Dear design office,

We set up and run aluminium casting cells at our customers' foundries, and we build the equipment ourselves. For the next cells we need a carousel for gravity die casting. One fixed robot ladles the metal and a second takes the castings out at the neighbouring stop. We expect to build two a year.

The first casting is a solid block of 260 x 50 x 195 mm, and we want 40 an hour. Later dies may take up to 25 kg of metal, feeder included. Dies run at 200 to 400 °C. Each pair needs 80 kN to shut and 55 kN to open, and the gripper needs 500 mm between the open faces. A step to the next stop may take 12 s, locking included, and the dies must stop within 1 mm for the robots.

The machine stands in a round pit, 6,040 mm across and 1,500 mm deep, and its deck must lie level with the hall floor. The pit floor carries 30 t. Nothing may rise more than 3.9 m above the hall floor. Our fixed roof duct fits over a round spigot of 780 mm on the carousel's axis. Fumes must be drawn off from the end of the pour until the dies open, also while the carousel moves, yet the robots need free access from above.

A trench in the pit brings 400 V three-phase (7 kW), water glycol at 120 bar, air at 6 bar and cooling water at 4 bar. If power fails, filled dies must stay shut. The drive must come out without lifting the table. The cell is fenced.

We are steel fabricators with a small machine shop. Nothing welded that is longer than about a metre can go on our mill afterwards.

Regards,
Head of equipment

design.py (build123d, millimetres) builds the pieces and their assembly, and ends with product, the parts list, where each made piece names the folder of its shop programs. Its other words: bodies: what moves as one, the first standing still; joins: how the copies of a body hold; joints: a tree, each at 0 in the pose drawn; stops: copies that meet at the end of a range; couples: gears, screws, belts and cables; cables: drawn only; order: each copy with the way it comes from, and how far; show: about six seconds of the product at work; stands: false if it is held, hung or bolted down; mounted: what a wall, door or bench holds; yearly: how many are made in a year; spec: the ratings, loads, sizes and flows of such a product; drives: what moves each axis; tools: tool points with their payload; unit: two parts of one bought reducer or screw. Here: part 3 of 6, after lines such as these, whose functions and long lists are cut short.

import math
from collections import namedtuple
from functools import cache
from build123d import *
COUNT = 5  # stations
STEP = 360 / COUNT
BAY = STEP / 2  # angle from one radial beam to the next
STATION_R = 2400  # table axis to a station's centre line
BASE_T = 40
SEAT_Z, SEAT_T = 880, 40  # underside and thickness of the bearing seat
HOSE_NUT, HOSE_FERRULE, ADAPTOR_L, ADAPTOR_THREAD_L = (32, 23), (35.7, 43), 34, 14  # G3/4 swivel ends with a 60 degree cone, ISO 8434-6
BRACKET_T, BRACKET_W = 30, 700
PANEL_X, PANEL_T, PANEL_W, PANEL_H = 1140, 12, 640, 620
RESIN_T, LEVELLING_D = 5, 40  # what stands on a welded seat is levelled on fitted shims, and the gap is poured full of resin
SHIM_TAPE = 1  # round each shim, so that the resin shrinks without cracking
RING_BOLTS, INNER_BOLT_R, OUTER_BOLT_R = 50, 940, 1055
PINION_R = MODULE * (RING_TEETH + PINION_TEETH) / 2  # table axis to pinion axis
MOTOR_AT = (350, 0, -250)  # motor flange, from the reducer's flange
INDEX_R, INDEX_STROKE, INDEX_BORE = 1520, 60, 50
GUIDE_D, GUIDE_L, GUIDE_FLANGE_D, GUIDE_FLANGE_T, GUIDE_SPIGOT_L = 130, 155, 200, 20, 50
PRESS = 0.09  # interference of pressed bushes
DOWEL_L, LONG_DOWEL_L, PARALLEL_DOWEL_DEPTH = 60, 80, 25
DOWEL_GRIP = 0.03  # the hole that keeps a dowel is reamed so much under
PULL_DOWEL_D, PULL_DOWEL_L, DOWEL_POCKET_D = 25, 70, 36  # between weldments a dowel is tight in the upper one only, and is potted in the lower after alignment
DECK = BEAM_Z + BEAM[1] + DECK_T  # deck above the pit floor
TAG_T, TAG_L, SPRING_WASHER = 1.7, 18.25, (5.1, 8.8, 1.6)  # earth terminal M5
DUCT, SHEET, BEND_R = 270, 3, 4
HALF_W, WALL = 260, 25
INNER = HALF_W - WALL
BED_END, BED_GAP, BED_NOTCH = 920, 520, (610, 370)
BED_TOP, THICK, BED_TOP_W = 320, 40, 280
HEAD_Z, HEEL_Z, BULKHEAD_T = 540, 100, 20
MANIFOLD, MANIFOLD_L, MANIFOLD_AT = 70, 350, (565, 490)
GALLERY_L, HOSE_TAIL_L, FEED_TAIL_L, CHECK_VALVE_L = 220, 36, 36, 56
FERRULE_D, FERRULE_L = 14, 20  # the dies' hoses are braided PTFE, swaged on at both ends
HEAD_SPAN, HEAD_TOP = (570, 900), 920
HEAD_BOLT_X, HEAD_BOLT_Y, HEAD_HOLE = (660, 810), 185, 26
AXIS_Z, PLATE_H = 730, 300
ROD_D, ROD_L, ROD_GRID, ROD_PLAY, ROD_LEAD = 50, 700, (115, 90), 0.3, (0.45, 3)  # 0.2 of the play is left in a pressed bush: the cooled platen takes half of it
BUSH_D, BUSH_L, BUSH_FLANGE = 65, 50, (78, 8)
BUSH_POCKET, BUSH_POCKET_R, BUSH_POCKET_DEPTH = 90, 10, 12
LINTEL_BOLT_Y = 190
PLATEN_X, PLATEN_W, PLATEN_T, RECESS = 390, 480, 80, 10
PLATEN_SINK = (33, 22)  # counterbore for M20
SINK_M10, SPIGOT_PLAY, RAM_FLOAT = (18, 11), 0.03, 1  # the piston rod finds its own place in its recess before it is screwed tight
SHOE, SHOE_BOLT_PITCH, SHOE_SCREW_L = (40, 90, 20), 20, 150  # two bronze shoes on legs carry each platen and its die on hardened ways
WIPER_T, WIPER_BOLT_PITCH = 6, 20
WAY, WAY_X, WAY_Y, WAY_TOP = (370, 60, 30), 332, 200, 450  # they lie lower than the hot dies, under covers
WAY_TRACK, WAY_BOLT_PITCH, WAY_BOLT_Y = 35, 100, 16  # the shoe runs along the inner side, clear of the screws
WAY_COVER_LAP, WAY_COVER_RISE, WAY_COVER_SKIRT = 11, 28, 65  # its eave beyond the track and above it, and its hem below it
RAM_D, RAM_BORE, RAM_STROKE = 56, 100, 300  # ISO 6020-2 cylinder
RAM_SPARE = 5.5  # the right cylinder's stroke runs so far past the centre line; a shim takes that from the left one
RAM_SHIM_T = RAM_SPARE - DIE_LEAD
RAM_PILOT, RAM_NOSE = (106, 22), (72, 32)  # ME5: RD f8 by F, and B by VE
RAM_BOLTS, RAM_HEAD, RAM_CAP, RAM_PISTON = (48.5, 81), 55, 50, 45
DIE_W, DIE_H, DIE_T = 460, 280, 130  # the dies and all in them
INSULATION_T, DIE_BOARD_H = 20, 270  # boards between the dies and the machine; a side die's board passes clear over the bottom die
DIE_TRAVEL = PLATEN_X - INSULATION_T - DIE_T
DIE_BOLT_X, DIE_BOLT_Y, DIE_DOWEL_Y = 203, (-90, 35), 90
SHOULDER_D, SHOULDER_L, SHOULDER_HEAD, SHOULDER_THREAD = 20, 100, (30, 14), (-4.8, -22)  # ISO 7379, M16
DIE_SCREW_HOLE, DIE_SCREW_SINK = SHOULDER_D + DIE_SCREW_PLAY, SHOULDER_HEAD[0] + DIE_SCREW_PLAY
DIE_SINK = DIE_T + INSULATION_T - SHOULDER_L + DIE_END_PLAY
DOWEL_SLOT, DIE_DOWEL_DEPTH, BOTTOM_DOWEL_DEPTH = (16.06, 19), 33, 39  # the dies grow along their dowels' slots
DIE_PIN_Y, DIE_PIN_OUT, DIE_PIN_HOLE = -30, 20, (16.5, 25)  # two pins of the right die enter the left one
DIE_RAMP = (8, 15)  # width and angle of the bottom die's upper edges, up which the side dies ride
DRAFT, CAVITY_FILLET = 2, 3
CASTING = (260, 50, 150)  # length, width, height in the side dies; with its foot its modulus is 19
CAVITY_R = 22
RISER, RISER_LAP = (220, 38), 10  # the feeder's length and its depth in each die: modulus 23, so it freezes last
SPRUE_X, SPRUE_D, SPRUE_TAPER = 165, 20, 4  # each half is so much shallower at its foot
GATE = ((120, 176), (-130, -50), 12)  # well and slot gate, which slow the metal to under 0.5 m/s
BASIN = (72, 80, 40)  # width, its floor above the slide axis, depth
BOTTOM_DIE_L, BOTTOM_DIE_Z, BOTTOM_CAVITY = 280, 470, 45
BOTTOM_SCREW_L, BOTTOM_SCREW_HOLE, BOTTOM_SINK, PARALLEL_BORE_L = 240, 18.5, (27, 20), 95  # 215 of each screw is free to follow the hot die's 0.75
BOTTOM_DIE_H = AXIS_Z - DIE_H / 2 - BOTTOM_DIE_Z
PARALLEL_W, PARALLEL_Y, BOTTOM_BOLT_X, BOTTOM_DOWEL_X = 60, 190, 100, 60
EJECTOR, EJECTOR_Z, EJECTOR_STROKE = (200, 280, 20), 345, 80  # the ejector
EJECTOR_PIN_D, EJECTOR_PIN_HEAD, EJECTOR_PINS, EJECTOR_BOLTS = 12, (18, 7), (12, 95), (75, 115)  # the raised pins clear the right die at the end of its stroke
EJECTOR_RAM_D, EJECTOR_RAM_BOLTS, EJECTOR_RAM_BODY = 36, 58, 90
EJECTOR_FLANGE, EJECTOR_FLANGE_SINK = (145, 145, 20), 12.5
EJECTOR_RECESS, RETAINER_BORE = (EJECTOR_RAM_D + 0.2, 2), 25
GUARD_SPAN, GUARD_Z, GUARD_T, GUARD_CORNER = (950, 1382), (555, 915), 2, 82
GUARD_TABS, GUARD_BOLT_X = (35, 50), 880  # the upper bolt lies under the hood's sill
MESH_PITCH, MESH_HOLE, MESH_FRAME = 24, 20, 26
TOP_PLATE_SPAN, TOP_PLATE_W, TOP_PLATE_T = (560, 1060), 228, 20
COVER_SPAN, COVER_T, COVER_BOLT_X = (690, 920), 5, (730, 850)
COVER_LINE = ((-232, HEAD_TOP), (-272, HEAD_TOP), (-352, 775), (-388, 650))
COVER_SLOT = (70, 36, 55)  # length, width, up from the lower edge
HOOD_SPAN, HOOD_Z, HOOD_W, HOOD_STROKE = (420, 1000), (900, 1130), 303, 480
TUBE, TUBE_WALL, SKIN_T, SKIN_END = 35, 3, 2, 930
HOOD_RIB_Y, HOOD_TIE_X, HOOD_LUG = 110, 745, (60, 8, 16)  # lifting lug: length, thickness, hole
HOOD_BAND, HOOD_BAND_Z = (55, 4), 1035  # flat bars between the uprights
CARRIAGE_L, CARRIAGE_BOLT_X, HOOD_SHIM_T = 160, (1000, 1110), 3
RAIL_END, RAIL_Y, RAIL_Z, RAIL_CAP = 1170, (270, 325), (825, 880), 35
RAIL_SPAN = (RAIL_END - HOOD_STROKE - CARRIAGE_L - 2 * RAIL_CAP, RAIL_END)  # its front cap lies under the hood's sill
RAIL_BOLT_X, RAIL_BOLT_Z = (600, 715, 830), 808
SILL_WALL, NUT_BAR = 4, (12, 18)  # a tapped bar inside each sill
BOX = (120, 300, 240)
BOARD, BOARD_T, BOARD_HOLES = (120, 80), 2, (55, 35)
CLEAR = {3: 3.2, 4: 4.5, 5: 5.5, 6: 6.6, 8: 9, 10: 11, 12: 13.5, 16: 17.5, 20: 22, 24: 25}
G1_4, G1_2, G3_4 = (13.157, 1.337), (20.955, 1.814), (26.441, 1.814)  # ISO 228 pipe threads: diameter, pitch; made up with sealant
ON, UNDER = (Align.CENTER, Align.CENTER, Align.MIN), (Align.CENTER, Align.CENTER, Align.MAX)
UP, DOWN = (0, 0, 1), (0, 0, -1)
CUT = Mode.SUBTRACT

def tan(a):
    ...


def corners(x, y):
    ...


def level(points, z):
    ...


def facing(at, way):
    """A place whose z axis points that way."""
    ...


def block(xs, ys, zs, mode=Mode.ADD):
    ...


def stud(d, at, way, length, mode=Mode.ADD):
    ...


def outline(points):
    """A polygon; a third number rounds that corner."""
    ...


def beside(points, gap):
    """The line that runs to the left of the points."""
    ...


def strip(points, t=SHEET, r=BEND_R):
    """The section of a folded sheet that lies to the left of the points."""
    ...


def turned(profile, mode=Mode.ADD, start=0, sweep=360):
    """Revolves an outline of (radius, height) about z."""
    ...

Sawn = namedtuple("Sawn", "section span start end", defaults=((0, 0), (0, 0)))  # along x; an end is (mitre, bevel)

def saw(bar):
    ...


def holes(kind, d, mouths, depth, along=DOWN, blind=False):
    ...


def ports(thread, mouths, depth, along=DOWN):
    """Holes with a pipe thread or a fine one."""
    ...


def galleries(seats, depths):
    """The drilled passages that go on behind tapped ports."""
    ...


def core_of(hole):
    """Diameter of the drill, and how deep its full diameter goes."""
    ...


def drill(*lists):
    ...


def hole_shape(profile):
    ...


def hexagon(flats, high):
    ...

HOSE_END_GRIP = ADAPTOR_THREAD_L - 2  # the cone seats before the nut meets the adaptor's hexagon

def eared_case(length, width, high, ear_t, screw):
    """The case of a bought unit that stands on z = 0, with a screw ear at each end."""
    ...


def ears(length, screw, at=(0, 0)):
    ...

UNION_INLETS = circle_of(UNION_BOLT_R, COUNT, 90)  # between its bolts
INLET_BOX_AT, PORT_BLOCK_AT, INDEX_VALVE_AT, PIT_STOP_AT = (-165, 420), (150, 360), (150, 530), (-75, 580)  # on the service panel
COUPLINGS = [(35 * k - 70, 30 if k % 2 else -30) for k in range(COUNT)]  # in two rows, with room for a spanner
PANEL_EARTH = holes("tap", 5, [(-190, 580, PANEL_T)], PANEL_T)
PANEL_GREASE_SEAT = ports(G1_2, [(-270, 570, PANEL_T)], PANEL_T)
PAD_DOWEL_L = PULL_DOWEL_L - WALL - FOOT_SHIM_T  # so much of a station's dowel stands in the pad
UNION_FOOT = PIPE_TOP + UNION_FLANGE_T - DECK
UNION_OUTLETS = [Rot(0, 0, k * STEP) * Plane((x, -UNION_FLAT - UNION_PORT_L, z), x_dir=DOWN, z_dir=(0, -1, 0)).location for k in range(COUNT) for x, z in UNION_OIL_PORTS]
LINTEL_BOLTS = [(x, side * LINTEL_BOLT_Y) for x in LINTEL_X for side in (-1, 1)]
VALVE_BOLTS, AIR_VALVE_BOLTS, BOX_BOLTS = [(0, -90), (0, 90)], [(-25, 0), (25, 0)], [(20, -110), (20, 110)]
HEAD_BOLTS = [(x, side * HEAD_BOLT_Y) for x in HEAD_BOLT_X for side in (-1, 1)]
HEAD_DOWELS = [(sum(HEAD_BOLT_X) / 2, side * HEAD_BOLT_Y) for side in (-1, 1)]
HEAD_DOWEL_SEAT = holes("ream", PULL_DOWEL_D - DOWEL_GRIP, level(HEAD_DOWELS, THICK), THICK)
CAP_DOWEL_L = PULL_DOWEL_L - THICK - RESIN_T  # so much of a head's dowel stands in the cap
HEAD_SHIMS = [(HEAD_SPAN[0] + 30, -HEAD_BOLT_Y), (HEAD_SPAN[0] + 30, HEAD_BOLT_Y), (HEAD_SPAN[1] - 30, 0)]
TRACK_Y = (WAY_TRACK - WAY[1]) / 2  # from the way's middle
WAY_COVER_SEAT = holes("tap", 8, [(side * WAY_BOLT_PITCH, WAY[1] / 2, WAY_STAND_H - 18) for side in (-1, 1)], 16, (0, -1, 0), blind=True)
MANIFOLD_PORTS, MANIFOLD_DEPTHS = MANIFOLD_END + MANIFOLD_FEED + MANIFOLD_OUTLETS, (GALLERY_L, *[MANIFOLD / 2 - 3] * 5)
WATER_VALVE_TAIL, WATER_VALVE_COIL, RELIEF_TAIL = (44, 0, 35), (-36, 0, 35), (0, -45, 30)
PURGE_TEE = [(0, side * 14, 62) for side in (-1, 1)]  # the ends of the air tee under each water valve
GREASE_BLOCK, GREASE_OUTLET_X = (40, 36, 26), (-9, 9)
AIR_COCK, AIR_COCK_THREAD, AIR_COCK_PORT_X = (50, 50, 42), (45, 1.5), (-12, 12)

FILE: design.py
@cache
def make_way_cover():  # a gable sheds flash, spilt metal and die coating to both sides
    skirt, eave = WAY[1] / 2 + SHEET, -WAY[1] / 2 - WAY_COVER_LAP
    track = WAY_TOP - BED_TOP
    line = [(skirt, track - WAY_COVER_SKIRT), (skirt, track + WAY_COVER_RISE), ((skirt + eave) / 2, track + WAY_COVER_RISE + (skirt - eave) / 2), (eave, track + WAY_COVER_RISE)]
    with BuildPart() as cover:
        extrude(Plane.YZ * strip(line), WAY[0] / 2, both=True)
        drill(holes("drill", CLEAR[8], [hole.at for hole in WAY_COVER_SEAT], SHEET, (0, 1, 0)))
    return cover.part


def potting(depth):
    """The resin round a dowel that stands so deep in its pocket."""
    r, out = PULL_DOWEL_D / 2, DOWEL_POCKET_D / 2
    with BuildPart() as cup:
        turned([(r, 0), (out, 0), (out, -depth), (0, -depth - out / tan(59)), (0, -depth), (r, -depth)])
    return cup.part


@cache
def make_dowel_grout():
    return potting(PAD_DOWEL_L)


@cache
def make_head_resin():
    with BuildPart() as layer:
        block(HEAD_SPAN, (-HALF_W, HALF_W), (0, RESIN_T))
        with Locations(*HEAD_BOLTS):
            Hole(CLEAR[24] / 2)
        with Locations(*HEAD_DOWELS):
            Hole(PULL_DOWEL_D / 2)
        cup = potting(CAP_DOWEL_L)
        with Locations(*HEAD_DOWELS):
            add(cup)
        with Locations(*HEAD_SHIMS):
            Hole(LEVELLING_D / 2 + SHIM_TAPE)
    return layer.part


@cache
def make_manifold():
    with BuildPart() as bar:
        Box(MANIFOLD_L, MANIFOLD, MANIFOLD, align=(Align.MIN, Align.CENTER, Align.CENTER))
        drill(galleries(MANIFOLD_PORTS, MANIFOLD_DEPTHS), MANIFOLD_PORTS)
    return bar.part


@cache
def make_plug(thread, size):  # DIN 906; its length and its socket have one size
    with BuildPart() as plug:
        Cylinder(thread[0] / 2, size, align=UNDER)
        with BuildSketch():
            RegularPolygon(size / 2, 6, major_radius=False)
        extrude(amount=5 - size, mode=CUT)
    return plug.part


def swaged_fitting(length):
    with BuildPart() as fitting:
        hexagon(17, length - FERRULE_L)  # body and swivel nut
        turned([(0, -8), (G1_4[0] / 2, -8), (G1_4[0] / 2, 0), (FERRULE_D / 2, 0), (FERRULE_D / 2, length), (0, length)])
        Hole(3)
    return fitting.part


@cache
def make_hose_tail():
    return swaged_fitting(HOSE_TAIL_L)


@cache
def make_check_valve():
    return swaged_fitting(CHECK_VALVE_L)


@cache
def make_feed_tail():
    with BuildPart() as tail:
        hexagon(26, 8)
        turned([(0, -13), (G1_2[0] / 2, -13), (G1_2[0] / 2, 0), (6.5, 8), (6.5, 13), (7.15, 13), (6.5, 24), (7.15, 24), (6.5, FEED_TAIL_L), (0, FEED_TAIL_L)])
        Hole(5)
    return tail.part


@cache
def make_water_valve():
    z = WATER_VALVE_TAIL[2]
    with BuildPart() as valve:
        hexagon(17, 14)  # swivel nut
        stud(G1_4[0], (0, 0, 0), DOWN, 8)
        block((-16, 16), (-16, 16), (14, z + 16))
        stud(FERRULE_D, WATER_VALVE_TAIL, (-1, 0, 0), HOSE_TAIL_L)
        start, end = (Vector(p) for p in PURGE_TEE)
        stud(16, (0, 0, z), UP, start.Z + 8 - z)  # check valve of the air port
        stud(12, start, end - start, (end - start).length)
        with Locations(WATER_VALVE_COIL):
            Box(40, 30, 30)
    return valve.part


@cache
def make_relief_valve():
    with BuildPart() as valve:
        hexagon(27, 45)
        turned([(0, -13), (G1_2[0] / 2, -13), (G1_2[0] / 2, 0), (12, 45), (12, 75, 3), (0, 75)])
        stud(9, RELIEF_TAIL, (0, 1, 0), 35)
    return valve.part


@cache
def make_grease_block():
    length, width, high = GREASE_BLOCK
    with BuildPart() as divider:
        Box(length, width, high, align=ON)
        stud(G1_2[0], (0, 0, 0), DOWN, PANEL_T)
        turned([(0, high), (4.5, high), (4.5, high + 3), (2.4, high + 5), (3.25, high + 8), (2, high + 11), (0, high + 11)])  # nipple
        for x in GREASE_OUTLET_X:
            stud(10, (x, width / 2, high / 2), (0, 1, 0), 10)
    return divider.part


@cache
def make_air_cock():
    high = AIR_COCK[2]
    with BuildPart() as cock:
        Box(*AIR_COCK, align=ON)
        fillet(cock.edges().filter_by(Axis.Z), 6)
        stud(AIR_COCK_THREAD[0], (0, 0, 0), DOWN, WALL + 12)
        stud(16, (0, 0, high), UP, 10)
        block((-55, 45), (-9, 9), (high + 10, high + 18))  # lever
        stud(8, (-42, 0, high + 10), UP, 8, CUT)  # for a padlock
        stud(18, (0, AIR_COCK[1] / 2, high / 2), (0, 1, 0), 45)  # silencer of its exhaust
    return cock.part


@cache
def make_air_cock_nut():
    with BuildPart() as nut:
        hexagon(55, 8)
        Hole(AIR_COCK_THREAD[0] / 2)
    return nut.part


@cache
def make_water_cock():
    with BuildPart() as cock:
        hexagon(32, 46)
        stud(G1_2[0], (0, 0, 0), DOWN, WALL + 12)
        stud(14, (0, 0, 28), (0, 1, 0), 40)  # hose tail
        block((-24, 24), (-6, 6), (46, 60))  # wing handle
    return cock.part


# ---------------------------------------------------------------- heads and die slides
GUARD_BOLT_Z = (GUARD_Z[0] + GUARD_TABS[0] / 2, GUARD_Z[1] - GUARD_TABS[1] / 2)
GUARD_SEAT = holes("tap", 8, [(GUARD_BOLT_X, z, WALL) for z in GUARD_BOLT_Z], WALL)
RAIL_SEAT = holes("tap", 8, [(x, RAIL_BOLT_Z, WALL) for x in RAIL_BOLT_X], WALL)

COVER_SEAT = holes("tap", 8, [(x, HEAD_TOP, WALL / 2) for x in COVER_BOLT_X], 18, (0, -1, 0), blind=True)
HEAD_BASE_HOLES = holes("drill", HEAD_HOLE, level(HEAD_BOLTS, THICK), THICK) + HEAD_DOWEL_SEAT
LINTEL_SEAT = holes("tap", 12, [(0, side * LINTEL_BOLT_Y, THICK) for side in (-1, 1)], 24, blind=True)
RODS = corners(*ROD_GRID)
RAM_SEAT = holes("tap", 16, level(corners(*RAM_BOLTS), 0), THICK)
DIE_BOLTS = [(side * DIE_BOLT_X, y) for side in (-1, 1) for y in DIE_BOLT_Y]
DIE_DOWELS = [(0, side * DIE_DOWEL_Y) for side in (-1, 1)]
PLATEN_DOWEL_SEAT = holes("ream", 16 - DOWEL_GRIP, level(DIE_DOWELS, 0), PLATEN_T)
PLATEN_EYE = holes("tap", 16, [(0, PLATE_H / 2, -PLATEN_T / 2)], 28, (0, -1, 0), blind=True)  # for a lifting eye
DIE_SEAT = holes("tap", 16, level(DIE_BOLTS, 0), 32, blind=True)
SHOE_BOLTS = [(side * SHOE_BOLT_PITCH / 2, 0) for side in (-1, 1)]
SHOE_SPAN = (-SHOE[0] / 2, SHOE[1] - SHOE[0] / 2)  # from under its square leg outward, under the way's cover
SHOE_REACH = SHOE_SPAN[1] - WAY_TRACK / 2
SHOE_LEG_Y, SHOE_LEG_H = WAY_Y + TRACK_Y - SHOE_REACH, AXIS_Z - PLATE_H / 2 - SHOE[2] - WAY_TOP
SHOE_SEAT = holes("tap", 8, [(side * SHOE_LEG_Y, -PLATE_H / 2, z - PLATEN_T / 2) for side in (-1, 1) for z, _ in SHOE_BOLTS], 24, (0, 1, 0), blind=True)
WIPER_SEATS = {end: holes("tap", 4, [(end * SHOE[0] / 2, SHOE_REACH + side * WIPER_BOLT_PITCH / 2, SHOE[2] / 2) for side in (-1, 1)], 12, (-end, 0, 0), blind=True) for end in (-1, 1)}
ROD_THREAD = holes("tap", 20, [(0, 0, 0)], 40, blind=True)
RAM_TIP = HEAD_SPAN[1] - PLATEN_X - PLATEN_T + RECESS  # the piston rod's end, from the cylinder's flange
RAM_THREAD = holes("tap", 20, [(0, 0, RAM_TIP)], 42)
RAM_L = RAM_HEAD + RAM_STROKE + RAM_PISTON + RAM_CAP
RAM_PORTS = ((-100, -RAM_HEAD / 2), (-65, RAM_CAP / 2 - RAM_L))


def water_ports(middle, along, length):
    """Both ends of a gallery that runs right through: a fountain goes into the first, and a plug shuts the other."""
    return [port for way in (Vector(along), -Vector(along)) for port in ports(G3_4, [Vector(middle) - way * (length / 2)], 16, way)]


def gallery_between(first, other, *_):
    return holes("drill", core_of(first)[0], [first.at], (other.at - first.at).length, first.along)


def platen_ports(hand):
    return water_ports((0, -45, -PLATEN_T / 2), (hand, 0, 0), PLATEN_W)


def cheek_outline():
    return outline([(HEAD_SPAN[0], HEAD_Z), (HEAD_SPAN[1], HEAD_Z), (HEAD_SPAN[1], HEAD_TOP), (HEAD_SPAN[0], HEAD_TOP)])


@cache
def make_hood_cheek():
    with BuildPart() as cheek:
        extrude(cheek_outline(), WALL)
        drill(GUARD_SEAT, RAIL_SEAT)
    return cheek.part


@cache
def make_plain_cheek():
    with BuildPart() as cheek:
        extrude(cheek_outline(), WALL)
        drill(GUARD_SEAT, COVER_SEAT)
    return cheek.part


@cache
def make_head_base():
    with BuildPart() as base:
        block(HEAD_SPAN, (-INNER, INNER), (0, THICK))
        drill(HEAD_BASE_HOLES)
    return base.part


@cache
def make_guide_plate():
    with BuildPart() as plate:
        Box(2 * INNER, PLATE_H, THICK, align=UNDER)
        with BuildSketch():
            with Locations(*RODS):
                RectangleRounded(BUSH_POCKET, BUSH_POCKET, BUSH_POCKET_R)
        extrude(amount=-BUSH_POCKET_DEPTH, mode=CUT)
        with Locations(*level(RODS, -BUSH_POCKET_DEPTH)):
            CounterSinkHole(BUSH_D / 2, BUSH_D / 2 + 1, THICK, 90)
        CounterSinkHole(RAM_PILOT[0] / 2, RAM_PILOT[0] / 2 + 1, RAM_PILOT[1] + 1, 90)
        Hole(RAM_NOSE[0] / 2 + 1)
        drill(RAM_SEAT)
    return plate.part


@cache
def make_lintel():
    with BuildPart() as bar:
        Box(THICK, 2 * INNER, THICK, align=ON)
        drill(LINTEL_SEAT)
    return bar.part


@cache
def make_guide_bush():
    r, out, (flange, t) = (ROD_D + ROD_PLAY) / 2, (BUSH_D + PRESS) / 2, BUSH_FLANGE
    with BuildPart() as bush:
        turned([(r, t), (flange / 2, t), (flange / 2, 0), (out, 0), (out, 1 - BUSH_L), (out - 1, -BUSH_L), (r + 1, -BUSH_L), (r, 1 - BUSH_L)])
    return bush.part


@cache
def make_guide_rod():
    r, (drop, lead) = ROD_D / 2, ROD_LEAD
    with BuildPart() as rod:
        turned([(0, 0), (r - drop, 0), (r, -lead), (r, lead - ROD_L), (r - drop, -ROD_L), (0, -ROD_L)])
        drill(ROD_THREAD)
    return rod.part


@cache
def make_platen():
    sink, deep = PLATEN_SINK
    with BuildPart() as platen:
        Box(PLATEN_W, PLATE_H, PLATEN_T, align=UNDER)
        with Locations((0, 0), *RODS):
            CounterBoreHole(CLEAR[20] / 2, sink / 2, deep)
        for d, (x, y) in [(RAM_D + RAM_FLOAT, (0, 0)), *((ROD_D + SPIGOT_PLAY, p) for p in RODS)]:
            with Locations((x, y, -PLATEN_T)):
                add(hole_shape(((0, 0), (d / 2 + 1, 0), (d / 2, 1), (d / 2, RECESS), (0, RECESS))), mode=CUT)
        drill(DIE_SEAT, PLATEN_DOWEL_SEAT, PLATEN_EYE, SHOE_SEAT, gallery_between(*platen_ports(1)), platen_ports(1))
    return platen.part


@cache
def make_shoe_leg():
    with BuildPart() as leg:
        Box(SHOE[0], SHOE[0], SHOE_LEG_H, align=ON)
        with Locations(*SHOE_BOLTS):
            Hole(CLEAR[8] / 2)
    return leg.part


@cache
def make_slide_shoe():  # its edges are left square, so that it climbs on nothing
    with BuildPart() as shoe:
        block((-SHOE[0] / 2, SHOE[0] / 2), SHOE_SPAN, (0, SHOE[2]))
        with Locations(*SHOE_BOLTS):
            Hole(CLEAR[8] / 2)
        drill(*WIPER_SEATS.values())
    return shoe.part


@cache
def make_way_wiper():
    half = SHOE[2] / 2
    with BuildPart() as wiper:
        extrude(Plane.YZ * outline([(half, 0), (half, WIPER_T), (-half, WIPER_T), (-half, WIPER_T - 1), (3 - half, 0)]), WAY_TRACK / 2, both=True)
        with GridLocations(WIPER_BOLT_PITCH, 0, 2, 1):
            Hole(CLEAR[4] / 2)
    return wiper.part


@cache
def make_die_board():
    with BuildPart() as board:
        Box(DIE_W, DIE_BOARD_H, INSULATION_T, align=ON)
        with Locations(*DIE_BOLTS):
            Hole(CLEAR[SHOULDER_D] / 2)
        with Locations(*DIE_DOWELS):
            Hole(CLEAR[16] / 2)
    return board.part


@cache
def make_slide_cylinder():  # ISO 6020-2, head flange ME5
    with BuildPart() as body:
        block((-65, 65), (-100, 100), (-RAM_HEAD, 0))
        block((-65, 65), (-65, 65), (-RAM_L, RAM_CAP - RAM_L))
        stud(RAM_BORE + 16, (0, 0, -RAM_HEAD), DOWN, RAM_STROKE + RAM_PISTON)
        for d, out in (RAM_PILOT, RAM_NOSE):
            stud(d - 0.06, (0, 0, 0), UP, out)
        for x, y in corners(48.5, 48.5):
            stud(16, (x, y, -RAM_HEAD), DOWN, RAM_L - RAM_HEAD)  # tie rods
            stud(25, (x, y, -RAM_L), DOWN, 15)
        for y, z in RAM_PORTS:
            stud(32, (0, y, z), (0, -1, 0), 40)  # elbows in the G3/4 ports
        block((-12, 12), (-80, -50), (-260, -220))  # socket of the end switches
        stud(RAM_BORE, (0, 0, -RAM_HEAD), DOWN, RAM_STROKE + RAM_PISTON, CUT)
        stud(RAM_D + 0.2, (0, 0, -RAM_HEAD), UP, RAM_HEAD + RAM_NOSE[1], CUT)
        drill(holes("drill", CLEAR[16], level(corners(*RAM_BOLTS), 0), RAM_HEAD))
    return body.part


def cylinder_shim_blank(stock):
    with BuildPart() as shim:
        with BuildSketch(Plane.XY.offset(stock)):
            RectangleRounded(130, 200, 5)
            Circle(RAM_PILOT[0] / 2 + 1, mode=CUT)
            with Locations(*corners(*RAM_BOLTS)):
                Circle(CLEAR[16] / 2, mode=CUT)
        extrude(amount=-RAM_SHIM_T - 2 * stock)
    return shim.part


@cache
def make_cylinder_shim():  # ground on fitting, so that the hot, clamped dies part on the middle of the bottom die's cavity
    return cylinder_shim_blank(0)


@cache
def make_slide_rod():
    front = -RAM_HEAD - DIE_TRAVEL - RAM_SPARE
    with BuildPart() as rod:
        stud(RAM_D, (0, 0, front), UP, RAM_TIP - front)
        chamfer(rod.edges().group_by(Axis.Z)[-1], 1)
        stud(RAM_BORE - 0.2, (0, 0, front), DOWN, RAM_PISTON)
        drill(RAM_THREAD)
    return rod.part


# ---------------------------------------------------------------- dies and ejector
# A side die hangs on its platen's dowels at the upper ends of two slots, and can rise by 3. Cold, it hangs level with the bottom die's face.
# As both grow (0.8 at 400 C) it rides up on to that face and lies there with its own weight, 1 kN: the joint is shut at every temperature.
Pocket = namedtuple("Pocket", "xs ys depth")  # its sizes at the die's face
OPEN = 60  # a pocket that is open to an edge runs on so far past it
BOTTOM_POCKET = Pocket((-CASTING[1] / 2, CASTING[1] / 2), (-CASTING[0] / 2, CASTING[0] / 2), BOTTOM_CAVITY)
BOTTOM_BOLTS = corners(BOTTOM_BOLT_X, PARALLEL_Y)
BOTTOM_DOWELS = corners(BOTTOM_DOWEL_X, PARALLEL_Y)  # their slots point at the die's middle
DIE_SLOTS = [(x, y - (DOWEL_SLOT[1] - 16) / 2) for x, y in DIE_DOWELS]
DIE_PINS = [(side * DIE_BOLT_X, DIE_PIN_Y) for side in (-1, 1)]
DIE_PIN_SEATS = {
    1: holes("ream", 16 - DOWEL_GRIP, level(DIE_PINS, 0), DOWEL_L - DIE_PIN_OUT + 1, blind=True),
    -1: holes("drill", DIE_PIN_HOLE[0], level(DIE_PINS, 0), DIE_PIN_HOLE[1], blind=True),
}
DIE_EYE = holes("tap", 16, [(0, DIE_H / 2, -85)], 28, (0, -1, 0), blind=True)  # for lifting eyes
BOTTOM_EYES = [hole for side in (-1, 1) for hole in holes("tap", 16, [(0, side * DIE_W / 2, -50)], 28, (0, -side, 0), blind=True)]
BOTTOM_PORTS = water_ports((58, 0, -45), (0, -1, 0), DIE_W) + holes("tap", 12, [(-58, DIE_W / 2, -45)], 16, (0, -1, 0))
PROBE_D, PROBE_WELL, PROBE_L, FOUNTAIN_L = 6, (6.1, 40), 100, 400  # a spring in the probe's bayonet cap holds its tip on the floor of the well
PROBE_BORE_L = PROBE_L - PROBE_WELL[1]
FOUNTAIN_TUBE_D, FOUNTAIN_HEAD, FOUNTAIN_STANDOFF = 8, 18, 70  # two thin stainless tubes keep the hoses' ends so far from the hot die
FOUNTAIN_ROOT_X, FOUNTAIN_NUT_X = 7.5, 20  # they splay, so that a spanner takes each swivel nut
FOUNTAIN_TAILS = [(side * FOUNTAIN_NUT_X, 0, FOUNTAIN_STANDOFF + HOSE_TAIL_L) for side in (-1, 1)]
EJECTOR_PLAY, EJECTOR_RELIEF = 0.03, (16, 40)  # the pins fit only in the land under the cavity
EJECTOR_MOUTH, EJECTOR_CONE = 2, 30  # a chamfer catches each pin as the die is lowered, and a cone leads it into the land
EJECTOR_PIN_L = BOTTOM_DIE_Z + BOTTOM_DIE_H - BOTTOM_CAVITY - EJECTOR_Z - EJECTOR[2]
RETAINER_HOLE = (EJECTOR_PIN_D + 2, EJECTOR_PIN_HEAD[0] + 3, EJECTOR_PIN_HEAD[1] + 0.1)  # the pins float in it as the die grows
RETAINER_SEAT = holes("tap", 10, level(corners(*EJECTOR_BOLTS), 0), EJECTOR[2], UP)
EJECTOR_THREAD = holes("tap", 16, [(0, 0, EJECTOR_Z - BED_TOP + EJECTOR_RECESS[1])], 30)


def die_pockets(hand):
    """Cavity, feeder, pouring basin and gate of a side die; hand says at which end the basin lies."""
    top, (length, width, high) = DIE_H / 2 + OPEN, CASTING
    roof = high - DIE_H / 2
    return [
        Pocket((-length / 2, length / 2), (-top, roof), width / 2),
        Pocket((-RISER[0] / 2, RISER[0] / 2), (roof - RISER_LAP, top), RISER[1]),
        Pocket((hand * SPRUE_X - BASIN[0] / 2, hand * SPRUE_X + BASIN[0] / 2), (BASIN[1], top), BASIN[2]),
        Pocket(sorted(hand * x for x in GATE[0]), *GATE[1:]),
    ]


def sprue_line(hand):
    return [(hand * SPRUE_X, BASIN[1] + SPRUE_D, 0), (hand * SPRUE_X, GATE[1][1] - SPRUE_D, SPRUE_TAPER)]


def die_ports(hand):
    return water_ports((0, -55, -65), (hand, 0, 0), DIE_W) + holes("tap", 12, [(-hand * DIE_W / 2, 2, -65)], 16, (hand, 0, 0))


def probe_well(seats):
    (d, depth), port = PROBE_WELL, seats[2]
    return holes("drill", d, [port.at + port.along * PROBE_BORE_L], depth, port.along, blind=True)


def drill_ports(seats):
    drill(gallery_between(*seats), galleries(seats[2:], [PROBE_BORE_L]), probe_well(seats), seats)


def dowel_slot(at, z, depth):
    """It points at the die's middle."""
    with BuildSketch(Plane.XY.offset(z)) as slot:
        with Locations(at):
            SlotOverall(*DOWEL_SLOT[::-1], rotation=math.degrees(math.atan2(at[1], at[0])))
    extrude(slot.sketch, depth, mode=CUT)


def pocket_shape(pocket):
    (x0, x1), (y0, y1), depth = pocket
    with BuildPart() as hollow:
        with BuildSketch():
            with Locations(((x0 + x1) / 2, (y0 + y1) / 2)):
                RectangleRounded(x1 - x0, y1 - y0, CAVITY_R)
        extrude(amount=-depth, taper=DRAFT)
        fillet(hollow.faces().sort_by(Axis.Z)[0].edges(), CAVITY_FILLET)
    return hollow.part


def side_die(hand):
    with BuildPart() as die:
        Box(DIE_W, DIE_H, DIE_T, align=UNDER)
        for pocket in die_pockets(hand):
            add(pocket_shape(pocket), mode=CUT)
        top, foot = (Vector(*p) for p in sprue_line(hand))
        stud(SPRUE_D, top, foot - top, (foot - top).length, CUT)
        with Locations(*DIE_BOLTS):
            CounterBoreHole(DIE_SCREW_HOLE / 2, DIE_SCREW_SINK / 2, DIE_SINK)
        for at in DIE_SLOTS:
            dowel_slot(at, -DIE_T, DIE_DOWEL_DEPTH)
        drill(DIE_PIN_SEATS[hand], DIE_EYE)
        drill_ports(die_ports(hand))
        with Locations(*DIE_PINS):
            CounterSinkHole(1, DIE_PIN_SEATS[hand][0].d / 2 + 1, 5, 90)  # lead-in
    return die.part


@cache
def make_right_die():
    return side_die(1)


@cache
def make_left_die():
    return side_die(-1)


@cache
def make_bottom_die():
    half, (ramp, angle) = BOTTOM_DIE_L / 2, DIE_RAMP
    side = [(half, -BOTTOM_DIE_H), (half, -ramp * tan(angle)), (half - ramp, 0)]
    land, relief, deep = (EJECTOR_PIN_D + EJECTOR_PLAY) / 2, EJECTOR_RELIEF[0] / 2, EJECTOR_RELIEF[1]
    with BuildPart() as die:
        extrude(Plane.XZ * outline(side + [(-x, z) for x, z in side[::-1]]), DIE_W / 2, both=True)
        add(pocket_shape(BOTTOM_POCKET), mode=CUT)
        with Locations(*BOTTOM_BOLTS):
            CounterBoreHole(BOTTOM_SCREW_HOLE / 2, BOTTOM_SINK[0] / 2, BOTTOM_SINK[1])
        with Locations(*level(corners(*EJECTOR_PINS), -BOTTOM_DIE_H)):
            add(hole_shape(((0, 0), (relief + EJECTOR_MOUTH, 0), (relief, EJECTOR_MOUTH), (relief, deep), (land, deep + (relief - land) / tan(EJECTOR_CONE)), (land, BOTTOM_DIE_H), (0, BOTTOM_DIE_H))), mode=CUT)
        for at in BOTTOM_DOWELS:
            dowel_slot(at, -BOTTOM_DIE_H, BOTTOM_DOWEL_DEPTH)
        drill(BOTTOM_EYES)
        drill_ports(BOTTOM_PORTS)
    return die.part


@cache
def make_ejector_plate():
    with BuildPart() as plate:
        Box(*EJECTOR, align=ON)
        with Locations(*(facing(p, DOWN) for p in level(corners(*EJECTOR_BOLTS), 0))):
            CounterBoreHole(CLEAR[10] / 2, SINK_M10[0] / 2, SINK_M10[1])
        with Locations(facing((0, 0, 0), DOWN)):
            CounterBoreHole(CLEAR[16] / 2, EJECTOR_RECESS[0] / 2, EJECTOR_RECESS[1])
    return plate.part


@cache
def make_pin_retainer():
    bore, head, high = RETAINER_HOLE
    with BuildPart() as plate:
        Box(*EJECTOR, align=ON)
        with Locations(*(facing(p, DOWN) for p in level(corners(*EJECTOR_PINS), 0))):
            CounterBoreHole(bore / 2, head / 2, high)
        Hole(RETAINER_BORE / 2)  # room for the rod's screw
        drill(RETAINER_SEAT)
    return plate.part


@cache
def make_ejector_pin():  # DIN 1530 A
    with BuildPart() as pin:
        Cylinder((EJECTOR_PIN_D - 0.02) / 2, EJECTOR_PIN_L, align=ON)
        Cylinder(EJECTOR_PIN_HEAD[0] / 2, EJECTOR_PIN_HEAD[1], align=ON)
    return pin.part


@cache
def make_ejector_cylinder():
    length, width, t = EJECTOR_FLANGE
    with BuildPart() as body:
        with BuildSketch():
            RectangleRounded(length, width, 10)
        extrude(amount=t)
        with BuildSketch():
            RectangleRounded(EJECTOR_RAM_BODY, EJECTOR_RAM_BODY, 10)
        extrude(amount=-150)
        stud(63, (0, 0, -25), DOWN, EJECTOR_STROKE + 25, CUT)
        stud(EJECTOR_RAM_D + 0.2, (0, 0, t), DOWN, t + 25, CUT)
        with Locations(*level(corners(EJECTOR_RAM_BOLTS, EJECTOR_RAM_BOLTS), t)):
            CounterBoreHole(CLEAR[12] / 2, 10, EJECTOR_FLANGE_SINK)
    return body.part


@cache
def make_ejector_rod():
    low, top = -50 - EJECTOR_STROKE, EJECTOR_THREAD[0].at.Z
    with BuildPart() as rod:
        turned([(0, low), (31.4, low), (31.4, low + 25), (EJECTOR_RAM_D / 2, low + 25), (EJECTOR_RAM_D / 2, top - 1), (EJECTOR_RAM_D / 2 - 1, top), (0, top)])
        drill(EJECTOR_THREAD)
    return rod.part


@cache
def make_fountain():
    with BuildPart() as fountain:
        hexagon(32, 12)
        turned([(0, FOUNTAIN_HEAD), (15, FOUNTAIN_HEAD), (15, 0), (G3_4[0] / 2, 0), (G3_4[0] / 2, -14), (5, -14), (5, -FOUNTAIN_L), (0, -FOUNTAIN_L)])
        for side, end in zip((-1, 1), FOUNTAIN_TAILS):  # feed and return
            root, nut = Vector(side * FOUNTAIN_ROOT_X, 0, FOUNTAIN_HEAD - 2), Vector(side * FOUNTAIN_NUT_X, 0, FOUNTAIN_STANDOFF)
            stud(FOUNTAIN_TUBE_D, root, nut - root, (nut - root).length + 2)
            with BuildSketch(Plane.XY.offset(FOUNTAIN_STANDOFF)):
                with Locations((nut.X, 0)):
                    RegularPolygon(17 / 2, 6, major_radius=False)
            extrude(amount=HOSE_TAIL_L - FERRULE_L)
            stud(FERRULE_D, end, DOWN, FERRULE_L)
    return fountain.part


@cache
def make_thermocouple():
    r, tip = PROBE_D / 2, -PROBE_L - PROBE_WELL[0] / 2 / tan(59)
    with BuildPart() as probe:
        hexagon(17, 10)  # adaptor
        turned([(0, 35), (7, 35), (7, 16), (5, 16), (5, 0), (6, 0), (6, -12), (r, -12), (r, tip + r / tan(59)), (0, tip)])
    return probe.part


# ---------------------------------------------------------------- guards and covers
GUARD_W = HALF_W + GUARD_T
GUARD_SIDE = [(GUARD_BOLT_X - 18, -GUARD_W), (GUARD_SPAN[1] - GUARD_CORNER, -GUARD_W), (GUARD_SPAN[1], GUARD_CORNER - GUARD_W)]
GUARD_LINE = GUARD_SIDE + [(x, -y) for x, y in GUARD_SIDE[::-1]]
GUARD_BEND_R = 3
TOP_PLATE_HOLES = holes("sink", CLEAR[12], level(LINTEL_BOLTS, TOP_PLATE_T), TOP_PLATE_T)
COVER_HOLES = holes("drill", CLEAR[8], [(-x, WALL / 2 - HALF_W, HEAD_TOP + COVER_T) for x in COVER_BOLT_X], COVER_T)


def mesh_panel(a, b):
    """The openings of one framed panel of a guard, from a to b along its wall."""
    a, b = Vector(*a), Vector(*b)
    across = int(((b - a).length - MESH_FRAME + MESH_PITCH - MESH_HOLE) // MESH_PITCH)
    rows = int((GUARD_Z[1] - GUARD_Z[0] - 2 * MESH_FRAME + MESH_PITCH - MESH_HOLE) // MESH_PITCH)
    wall = Plane((a + b) / 2 + Vector(0, 0, sum(GUARD_Z) / 2), x_dir=b - a, z_dir=(b - a).cross(Vector(UP)))
    return [wall * Pos((i - (across - 1) / 2) * MESH_PITCH, (j - (rows - 1) / 2) * MESH_PITCH) for i in range(across) for j in range(rows)]


@cache
def make_guard_wall():
    posts = [(GUARD_SPAN[0] + 12, -GUARD_W), *GUARD_SIDE[1:], (GUARD_SPAN[1], 0)]
    posts += [(x, -y) for x, y in posts[-2::-1]]
    with BuildPart() as wall:
        extrude(Plane.XY.offset(GUARD_Z[0]) * strip(GUARD_LINE, GUARD_T, GUARD_BEND_R), GUARD_Z[1] - GUARD_Z[0])
        block((GUARD_SIDE[0][0], GUARD_SPAN[0]), (-GUARD_W, GUARD_W), (GUARD_Z[0] + GUARD_TABS[0], GUARD_Z[1] - GUARD_TABS[1]), CUT)  # leaves the tabs
        for z in GUARD_BOLT_Z:
            stud(CLEAR[8], (GUARD_BOLT_X, -GUARD_W, z), (0, 1, 0), 2 * GUARD_W, CUT)
        with Locations(*(place for a, b in zip(posts, posts[1:]) for place in mesh_panel(a, b))):
            Box(MESH_HOLE, MESH_HOLE, 3 * GUARD_T, mode=CUT)
    return wall.part


@cache
def make_guard_roof():
    inside = [(*p, GUARD_BEND_R) for p in beside(GUARD_LINE, GUARD_T)[1:-1]]
    with BuildPart() as roof:
        extrude(outline([(BED_END, -HALF_W), *inside, (BED_END, HALF_W)]), -GUARD_T)
    return roof.part


@cache
def make_top_plate():
    with BuildPart() as plate:
        with BuildSketch():
            with Locations((sum(TOP_PLATE_SPAN) / 2, 0)):
                RectangleRounded(TOP_PLATE_SPAN[1] - TOP_PLATE_SPAN[0], 2 * TOP_PLATE_W, 6)
        extrude(amount=TOP_PLATE_T)
        drill(TOP_PLATE_HOLES)
    return plate.part


@cache
def make_sloping_cover():
    length, width, rise = COVER_SLOT
    knee, hem = (Vector(-sum(COVER_SPAN) / 2, *p) for p in COVER_LINE[2:])
    slope = (knee - hem).normalized()
    with BuildPart() as cover:
        extrude(Plane.YZ.offset(-COVER_SPAN[1]) * strip(COVER_LINE[::-1], COVER_T, COVER_T + 1), COVER_SPAN[1] - COVER_SPAN[0], dir=(1, 0, 0))
        with BuildSketch(Plane(hem + slope * rise, x_dir=(1, 0, 0), z_dir=Vector(1, 0, 0).cross(slope))):
            SlotOverall(length, width)
        extrude(amount=2 * COVER_T, both=True, mode=CUT)
        drill(COVER_HOLES)
    return cover.part


# ---------------------------------------------------------------- sliding hood
HOOD_INSIDE = HOOD_W - TUBE
HOOD_TUBE = (TUBE, TUBE, TUBE_WALL)
CARRIAGE_SPAN = (RAIL_SPAN[1] - RAIL_CAP - CARRIAGE_L, RAIL_SPAN[1] - RAIL_CAP)
HOOD_EAVE = Sawn(HOOD_TUBE, HOOD_SPAN)
HOOD_SILL = Sawn((TUBE, TUBE, SILL_WALL), (HOOD_SPAN[0], CARRIAGE_SPAN[1]))
HOOD_END = Sawn(HOOD_TUBE, (-HOOD_INSIDE, HOOD_INSIDE))
HOOD_RIB = Sawn(HOOD_TUBE, (HOOD_SPAN[0] + TUBE, HOOD_SPAN[1] - TUBE))
HOOD_TIE = Sawn(HOOD_TUBE, (TUBE / 2 - HOOD_RIB_Y, HOOD_RIB_Y - TUBE / 2))
HOOD_UPRIGHT = Sawn(HOOD_TUBE, (HOOD_Z[0] + TUBE, HOOD_Z[1] - TUBE))
UPRIGHT_X = [HOOD_SPAN[0] + TUBE / 2 + k * (HOOD_SPAN[1] - HOOD_SPAN[0] - TUBE) / 3 for k in range(4)]
NUT_BAR_Y = (TUBE / 2 - SILL_WALL - NUT_BAR[0], TUBE / 2 - SILL_WALL)
SILL_HOLES = holes("drill", CLEAR[8], [(x, TUBE / 2, 0) for x in CARRIAGE_BOLT_X], SILL_WALL, (0, -1, 0))
NUT_BAR_SEAT = holes("tap", 8, [(x, NUT_BAR_Y[1], 0) for x in CARRIAGE_BOLT_X], NUT_BAR[0], (0, -1, 0))
CARRIAGE_LUG, CARRIAGE_LUG_H = 12, TUBE - 4
LUG_Y = {-1: HOOD_W, 1: HOOD_W + HOOD_SHIM_T}  # of the cylinder's carriage, and of the guide's


@cache
def make_hood_eave():
    with BuildPart() as tube:
        saw(HOOD_EAVE)
    return tube.part


@cache
def make_hood_sill():
    with BuildPart() as tube:
        saw(HOOD_SILL)
        drill(SILL_HOLES)
    return tube.part


@cache
def make_nut_bar():
    with BuildPart() as bar:
        block(CARRIAGE_SPAN, NUT_BAR_Y, (-NUT_BAR[1] / 2, NUT_BAR[1] / 2))
        drill(NUT_BAR_SEAT)
    return bar.part


@cache
def make_hood_end():
    with BuildPart() as tube:
        saw(HOOD_END)
    return tube.part


@cache
def make_hood_rib():
    with BuildPart() as tube:
        saw(HOOD_RIB)
    return tube.part


@cache
def make_hood_tie():
    with BuildPart() as tube:
        saw(HOOD_TIE)
    return tube.part


@cache
def make_hood_upright():
    with BuildPart() as tube:
        saw(HOOD_UPRIGHT)
    return tube.part


@cache
def make_hood_band():
    with BuildPart() as band:
        Box(UPRIGHT_X[1] - UPRIGHT_X[0] - TUBE, *HOOD_BAND)
    return band.part


@cache
def make_hood_lug():
    length, t, hole = HOOD_LUG
    with BuildPart() as lug:
        with BuildSketch():
            add(outline([(-length, 0), (0, 0), (0, TUBE), (-length, TUBE, 25)]))
            with Locations((-length / 2, TUBE / 2)):
                Circle(hole / 2, mode=CUT)
        extrude(amount=t / 2, both=True)
    return lug.part


@cache
def make_hood_shim():  # chosen on fitting, so that the welded frame pulls neither carriage aside
    with BuildPart() as shim:
        block(CARRIAGE_SPAN, (0, CARRIAGE_LUG_H), (0, HOOD_SHIM_T))
        with Locations(*((x, TUBE / 2) for x in CARRIAGE_BOLT_X)):
            Hole(CLEAR[8] / 2)
    return shim.part


@cache
def make_hood_skin():
    low, top = HOOD_Z[0] + 10, HOOD_Z[1] - TUBE
    with BuildPart() as skin:
        extrude(Plane.YZ.offset(HOOD_SPAN[0] + 5) * strip([(HOOD_INSIDE, low), (HOOD_INSIDE, top), (-HOOD_INSIDE, top), (-HOOD_INSIDE, low)], SKIN_T, 3), SKIN_END - HOOD_SPAN[0] - 5, dir=(1, 0, 0))
    return skin.part


def piston_way(side, span, play, mode):
    """The piston and its yoke, or the bore and slot in which they run."""
    y, z = side * sum(RAIL_Y) / 2, sum(RAIL_Z) / 2
    stud(40 + 2 * play, (span[0], y, z), (1, 0, 0), span[1] - span[0], mode)
    block(span, (y - 5 - play, y + 5 + play), (z, RAIL_Z[1] + 0.2), mode)


@cache
def make_hood_rail(side):
    ys = [side * y for y in RAIL_Y]
    with BuildPart() as rail:
        block(RAIL_SPAN, ys, RAIL_Z)
        chamfer(rail.edges().filter_by(Axis.X).group_by(Axis.Z)[0], 4)
        for x in (RAIL_SPAN[0], RAIL_SPAN[1] - RAIL_CAP):
            block((x, x + RAIL_CAP), ys, (RAIL_Z[0], RAIL_Z[1] + 12))  # end caps, which stop the carriage
        for x in RAIL_BOLT_X:
            block((x - 18, x + 18), (side * HALF_W, side * (RAIL_Y[0] + 4)), (RAIL_BOLT_Z - 13, RAIL_Z[1] - 10))  # feet
            stud(CLEAR[8], (x, side * HALF_W, RAIL_BOLT_Z), (0, side, 0), 20, CUT)
        piston_way(side, (RAIL_SPAN[0] + RAIL_CAP, RAIL_SPAN[1] - RAIL_CAP), 0.1, CUT)
    return rail.part


@cache
def make_hood_carriage(side):
    with BuildPart() as carriage:
        block(CARRIAGE_SPAN, (side * (RAIL_Y[0] + 2), side * (RAIL_Y[1] - 2)), (RAIL_Z[1] + 0.1, HOOD_Z[0]))
        block(CARRIAGE_SPAN, (side * LUG_Y[side], side * (LUG_Y[side] + CARRIAGE_LUG)), (HOOD_Z[0], HOOD_Z[0] + CARRIAGE_LUG_H))
        piston_way(side, CARRIAGE_SPAN, 0, Mode.ADD)
        for x in CARRIAGE_BOLT_X:
            stud(CLEAR[8], (x, side * LUG_Y[side], HOOD_Z[0] + TUBE / 2), (0, side, 0), CARRIAGE_LUG, CUT)
    return carriage.part


# ---------------------------------------------------------------- a station's valves and junction box
VALVE_SEAT = holes("tap", 8, level(VALVE_BOLTS, 0), 18, UP)
AIR_VALVE_SEAT = holes("tap", 8, level(AIR_VALVE_BOLTS, 0), 18, UP)
BOX_SEAT = holes("tap", 8, level(BOX_BOLTS, 0), 18, UP)
BOX_WALL, BOX_BOSS = 3, 10
BOX_FLOOR = BOX[0] / 2 - BOX_WALL - BOX_BOSS  # x of the bosses' tops; the lid is at -x
LID_BOLTS = [(y, BOX[2] / 2 + z) for y, z in corners(BOX[1] / 2 - 10, BOX[2] / 2 - 10)]
LID_SEAT = holes("tap", 5, [(-BOX[0] / 2, y, z) for y, z in LID_BOLTS], 14, (1, 0, 0))
BOARD_AT, IO_AT, IO_BLOCK = (65, 175), (-65, 175), (90, 70, 60)
BOARD_SEAT = holes("tap", 3, [(BOX_FLOOR, BOARD_AT[0] + y, BOARD_AT[1] + z) for y, z in corners(*BOARD_HOLES)], 9, (1, 0, 0))
IO_SEAT = holes("tap", 4, [(BOX_FLOOR, y, z) for y, z in ears(IO_BLOCK[0], 4, IO_AT)], 9, (1, 0, 0))
GLAND_Y, GLAND_Z = [-125 + 25 * k for k in range(11)], 70
LOW_GLAND_Y, LOW_GLAND_Z = (-100, -50), 42  # the valve feed, and the shut-off valve's switch
PURGE_PORT = (25, 31, 90)


@cache
def make_valve_block():
    with BuildPart() as valves:
        block((-55, 55), (-125, 125), (0, 150))
        for y in (-80, 0, 80):
            block((-35, 35), (y - 24, y + 24), (150, 280))  # check valves with thermal reliefs, throttles and a 4/3 valve for each cylinder
            stud(12, (-60, y, 210), (1, 0, 0), 120)  # throttle screws
            stud(44, (-95, y, 252), (1, 0, 0), 190)  # coils
        stud(36, (0, 125, 110), (0, 1, 0), 30)  # coil and switch of the shut-off valve
        stud(16, (55, -90, 60), (1, 0, 0), 20)
        block((75, 81), (-100, -10), (50, 70))  # lever of the ball valve
        drill(VALVE_SEAT)
    return valves.part


@cache
def make_air_valve():
    with BuildPart() as valve:
        block((-45, 45), (-20, 20), (0, 90))
        for side in (-1, 1):
            block((side * 5, side * 43), (-15, 15), (90, 135))  # coils and plugs
        block((-45, 45), (20, 42), (0, PURGE_PORT[2]))  # purge valve
        block((-43, -5), (21, 41), (PURGE_PORT[2], 125))  # and its coil
        drill(AIR_VALVE_SEAT)
    return valve.part


@cache
def make_junction_box():
    x, y, high = BOX[0] / 2, BOX[1] / 2, BOX[2]
    with BuildPart() as box:
        block((-x, x), (-y, y), (0, high))
        fillet(box.edges().filter_by(Axis.X), 6)
        block((-x, x - BOX_WALL), (BOX_WALL - y, y - BOX_WALL), (BOX_WALL, high - BOX_WALL), CUT)
        for hole in LID_SEAT:
            stud(18, hole.at, hole.along, BOX[0] - 1)
        for hole in BOARD_SEAT + IO_SEAT:
            stud(hole.d + 4, hole.at, hole.along, BOX_BOSS + 1)
        for hole in BOX_SEAT:
            stud(20, hole.at, hole.along, 22)
        for row, z in ((GLAND_Y, GLAND_Z), (LOW_GLAND_Y, LOW_GLAND_Z)):
            for at in row:
                stud(22, (x - 1, at, z), (1, 0, 0), 19)
                stud(15, (x - BOX_WALL, at, z), (1, 0, 0), 21, CUT)
        drill(LID_SEAT, BOARD_SEAT, IO_SEAT, BOX_SEAT)
    return box.part


@cache
def make_box_lid():
    with BuildPart() as lid:
        with BuildSketch():
            RectangleRounded(BOX[1], BOX[2], 6)
            with Locations(*((y, z - BOX[2] / 2) for y, z in LID_BOLTS)):
                Circle(CLEAR[5] / 2, mode=CUT)
        extrude(amount=BOX_WALL)
    return lid.part


@cache
def make_io_block():
    length, width, high = IO_BLOCK
    with BuildPart() as unit:
        eared_case(length, width, high, 4, 4)
        block((-length / 2, length / 2), (-width / 2, 16 - width / 2), (high - 20, high), CUT)  # terminal row
    return unit.part

@cache
def make_valve_board():
    with BuildPart() as board:
        with BuildSketch():
            Rectangle(*BOARD)
            with Locations(*corners(*BOARD_HOLES)):
                Circle(CLEAR[3] / 2, mode=CUT)
        extrude(amount=BOARD_T)
    return board.part


# ---------------------------------------------------------------- where each piece goes, what holds it, and in which order
# Bolts of the slewing ring and the reducer are class 10.9, and socket screws 12.9. From M10 up they are drawn to 70% of yield,
#   but the bottom die's and the throat floor's to 30 kN only, and the side dies' shoulder screws to 50 kN.
# The shoes' screws are drawn to 12 kN; screws through plastic ears, the valve board and the box lid to 0.5 (M3), 0.6 (M4) and 1.2 N m (M5).
# The slewing ring's bolts are drawn again after bedding in: the outer row from below, the inner row through the deck's access hole.
# The threads of piston rods, guide rods and the index pin are set with locking compound, those in the dies with anti-seize.
PLACES, BODIES, JOINS, GROUPS = {}, {"base": []}, [], []
EAST, WEST, NORTH, SOUTH = (1, 0, 0), (-1, 0, 0), (0, 1, 0), (0, -1, 0)
ON_EDGE, UPRIGHT = Rot(90, 0, 0), Rot(0, -90, 0)  # a plate's y, and a bar's x, point up
HALVES = (Rot(0, 0, 0), Rot(0, 0, 180))
BASE = Rot(0, 0, -BAY)
SECTORS = [Pos(0, 0, DECK) * Rot(0, 0, k * STEP) for k in range(COUNT)]
STATIONS = [sector * Pos(0, -STATION_R) for sector in SECTORS]
DRIVE_FRAME = BASE * Pos(PINION_R, 0, SEAT_Z - BRACKET_T)
MOTOR_FRAME = DRIVE_FRAME * Plane(MOTOR_AT, x_dir=DOWN, z_dir=WEST).location
INDEX_FRAME = BASE * HALVES[1] * Pos(INDEX_R, 0, SEAT_Z - GUIDE_SPIGOT_L)


def wall_at(x, y=0, z=0, side=1):
    """A place whose z points along that side of x, and whose y points up."""
    return Plane((x, y, z), x_dir=(0, side, 0), z_dir=(side, 0, 0)).location


def point(frame, at):
    return [round(v, 3) for v in (frame * Pos(*at)).position]


def heading(frame, way):
    return [round(v, 6) for v in (frame * Pos(*way)).position - frame.position]


def heads(frame, seats, grip=0):
    """The places of screws that go into these holes through so much metal."""
    return [frame * facing(hole.at - hole.along * grip, -hole.along) for hole in seats]


def last(piece, count=1):
    """The copies of a piece that were fitted last."""
    return [f"{piece}-{len(PLACES[piece]) - k}" for k in reversed(range(count))]


def neighbours(ring):
    """What the next piece of a ring meets: the one before it, and the first if it closes the ring."""
    return [ring[-1], ring[0]] if len(ring) == COUNT - 1 else ring[-1:]


class Build:
    """Pieces that are put together in one frame, step by step."""

    def __init__(self, frame, body):
        self.frame, self.body, self.steps = frame, body, []

    def enter(self, piece, place, body=None):
        PLACES.setdefault(piece, []).append(self.frame * place)
        copy = f"{piece}-{len(PLACES[piece])}"
        BODIES.setdefault(body or self.body, []).append(copy)
        return copy

    def step(self, copies, way, travel, to=()):
        """Like pieces that come the same way, and aren't joined to each other, go in at one step."""
        move = {"from": heading(self.frame, way), "travel": travel} if self.steps else {}
        there = self.steps[-1].get("put", []) if self.steps else []
        alike = len({copy.rsplit("-", 1)[0] for copy in there + copies}) == 1 and not set(to) & set(there)
        if alike and self.steps[-1:] == [{"put": there, **move}]:
            there += copies
        else:
            self.steps.append({"put": list(copies), **move})

    def follow(self, copies, path):
        self.steps.append({"put": copies, "path": [heading(self.frame, move) for move in path]})

    def put(self, piece, place=Pos(), way=UP, travel=600, to=(), join="weld", body=None):
        copy = self.enter(piece, place, body)
        JOINS.extend([copy, other, join] for other in to)
        self.step([copy], way, travel, to)
        return copy

    def unit(self, parts, place, way, travel, back=0):
        """A bought unit: each of its parts with the body that carries it; the first may stand further back."""
        copies = [self.enter(piece, place * Pos(0, 0, -back * (k == 0)), body) for k, (piece, body) in enumerate(parts.items())]
        self.step(copies, way, travel)
        return copies

    def drive(self, piece, places, travel=150, to=(), join="press", body=None):
        """Screws, dowels and bushes, each along its own axis."""
        ways = {}
        for place in places:
            copy = self.enter(piece, place, body)
            JOINS.extend([copy, other, join] for other in to)
            ways.setdefault(tuple(heading(place, UP)), []).append(copy)
        for way, copies in ways.items():
            self.step(copies, way, travel)

    def fiddle(self, piece, places, travel, aside, to=()):
        """Screws and nuts that have something behind them: they come from the side first."""
        copies = [self.enter(piece, place) for place in places]
        JOINS.extend([copy, other, "press"] for copy in copies for other in to)
        self.follow(copies, [heading(places[0], (0, 0, travel)), aside])

    def earth(self, place):
        """An earth terminal under a screw of its own; its wire leaves along the place's x."""
        for piece, z in (("Earth tag", 0), ("Spring washer", TAG_T), ("Screw M5x10", TAG_T + SPRING_WASHER[2])):
            self.drive(piece, [place * Pos(0, 0, z)], 60)

    def pour(self, piece, place, on):
        """Resin, between levelled faces; the upper one has a release agent."""
        copy = self.enter(piece, place)
        JOINS.extend([copy, other, "glue"] for other in on)
        self.steps.append({"put": [copy], "in_place": "poured"})

    def take(self, name, group, way=UP, travel=600, path=None):
        """Fits what was built aside."""
        GROUPS.append(name)
        label = f"{name} {GROUPS.count(name)}"
        self.steps.append({"group": label, "steps": group.steps})
        if path:
            self.follow([f"@{label}"], path)
        else:
            self.step([f"@{label}"], way, travel)


PANEL_FRAME = Rot(0, 0, 270) * wall_at(PANEL_X, 0, BASE_T)
PANEL_TAG, PANEL_GREASE = (PANEL_FRAME * Pos(seat[0].at) for seat in (PANEL_EARTH, PANEL_GREASE_SEAT))
SEAT_FRAME = BASE * Pos(0, 0, SEAT_Z) * Rot(0, 0, 180 / RING_BOLTS)  # its bolts stand between the gussets
UNION_HOSE_ENDS, PANEL_HOSE_ENDS = (
    [frame * facing((*p, HOSE_END_GRIP - ADAPTOR_L - ADAPTOR_THREAD_L), DOWN) for p in places]
    for frame, places in ((Pos(0, 0, DECK + UNION_FOOT), UNION_INLETS), (PANEL_FRAME * Pos(*PORT_BLOCK_AT, PANEL_T), COUPLINGS))
)
UNION_ELBOWS = [Pos(0, 0, DECK) * outlet * Pos(0, 0, ADAPTOR_THREAD_L - HOSE_END_GRIP) for outlet in UNION_OUTLETS]
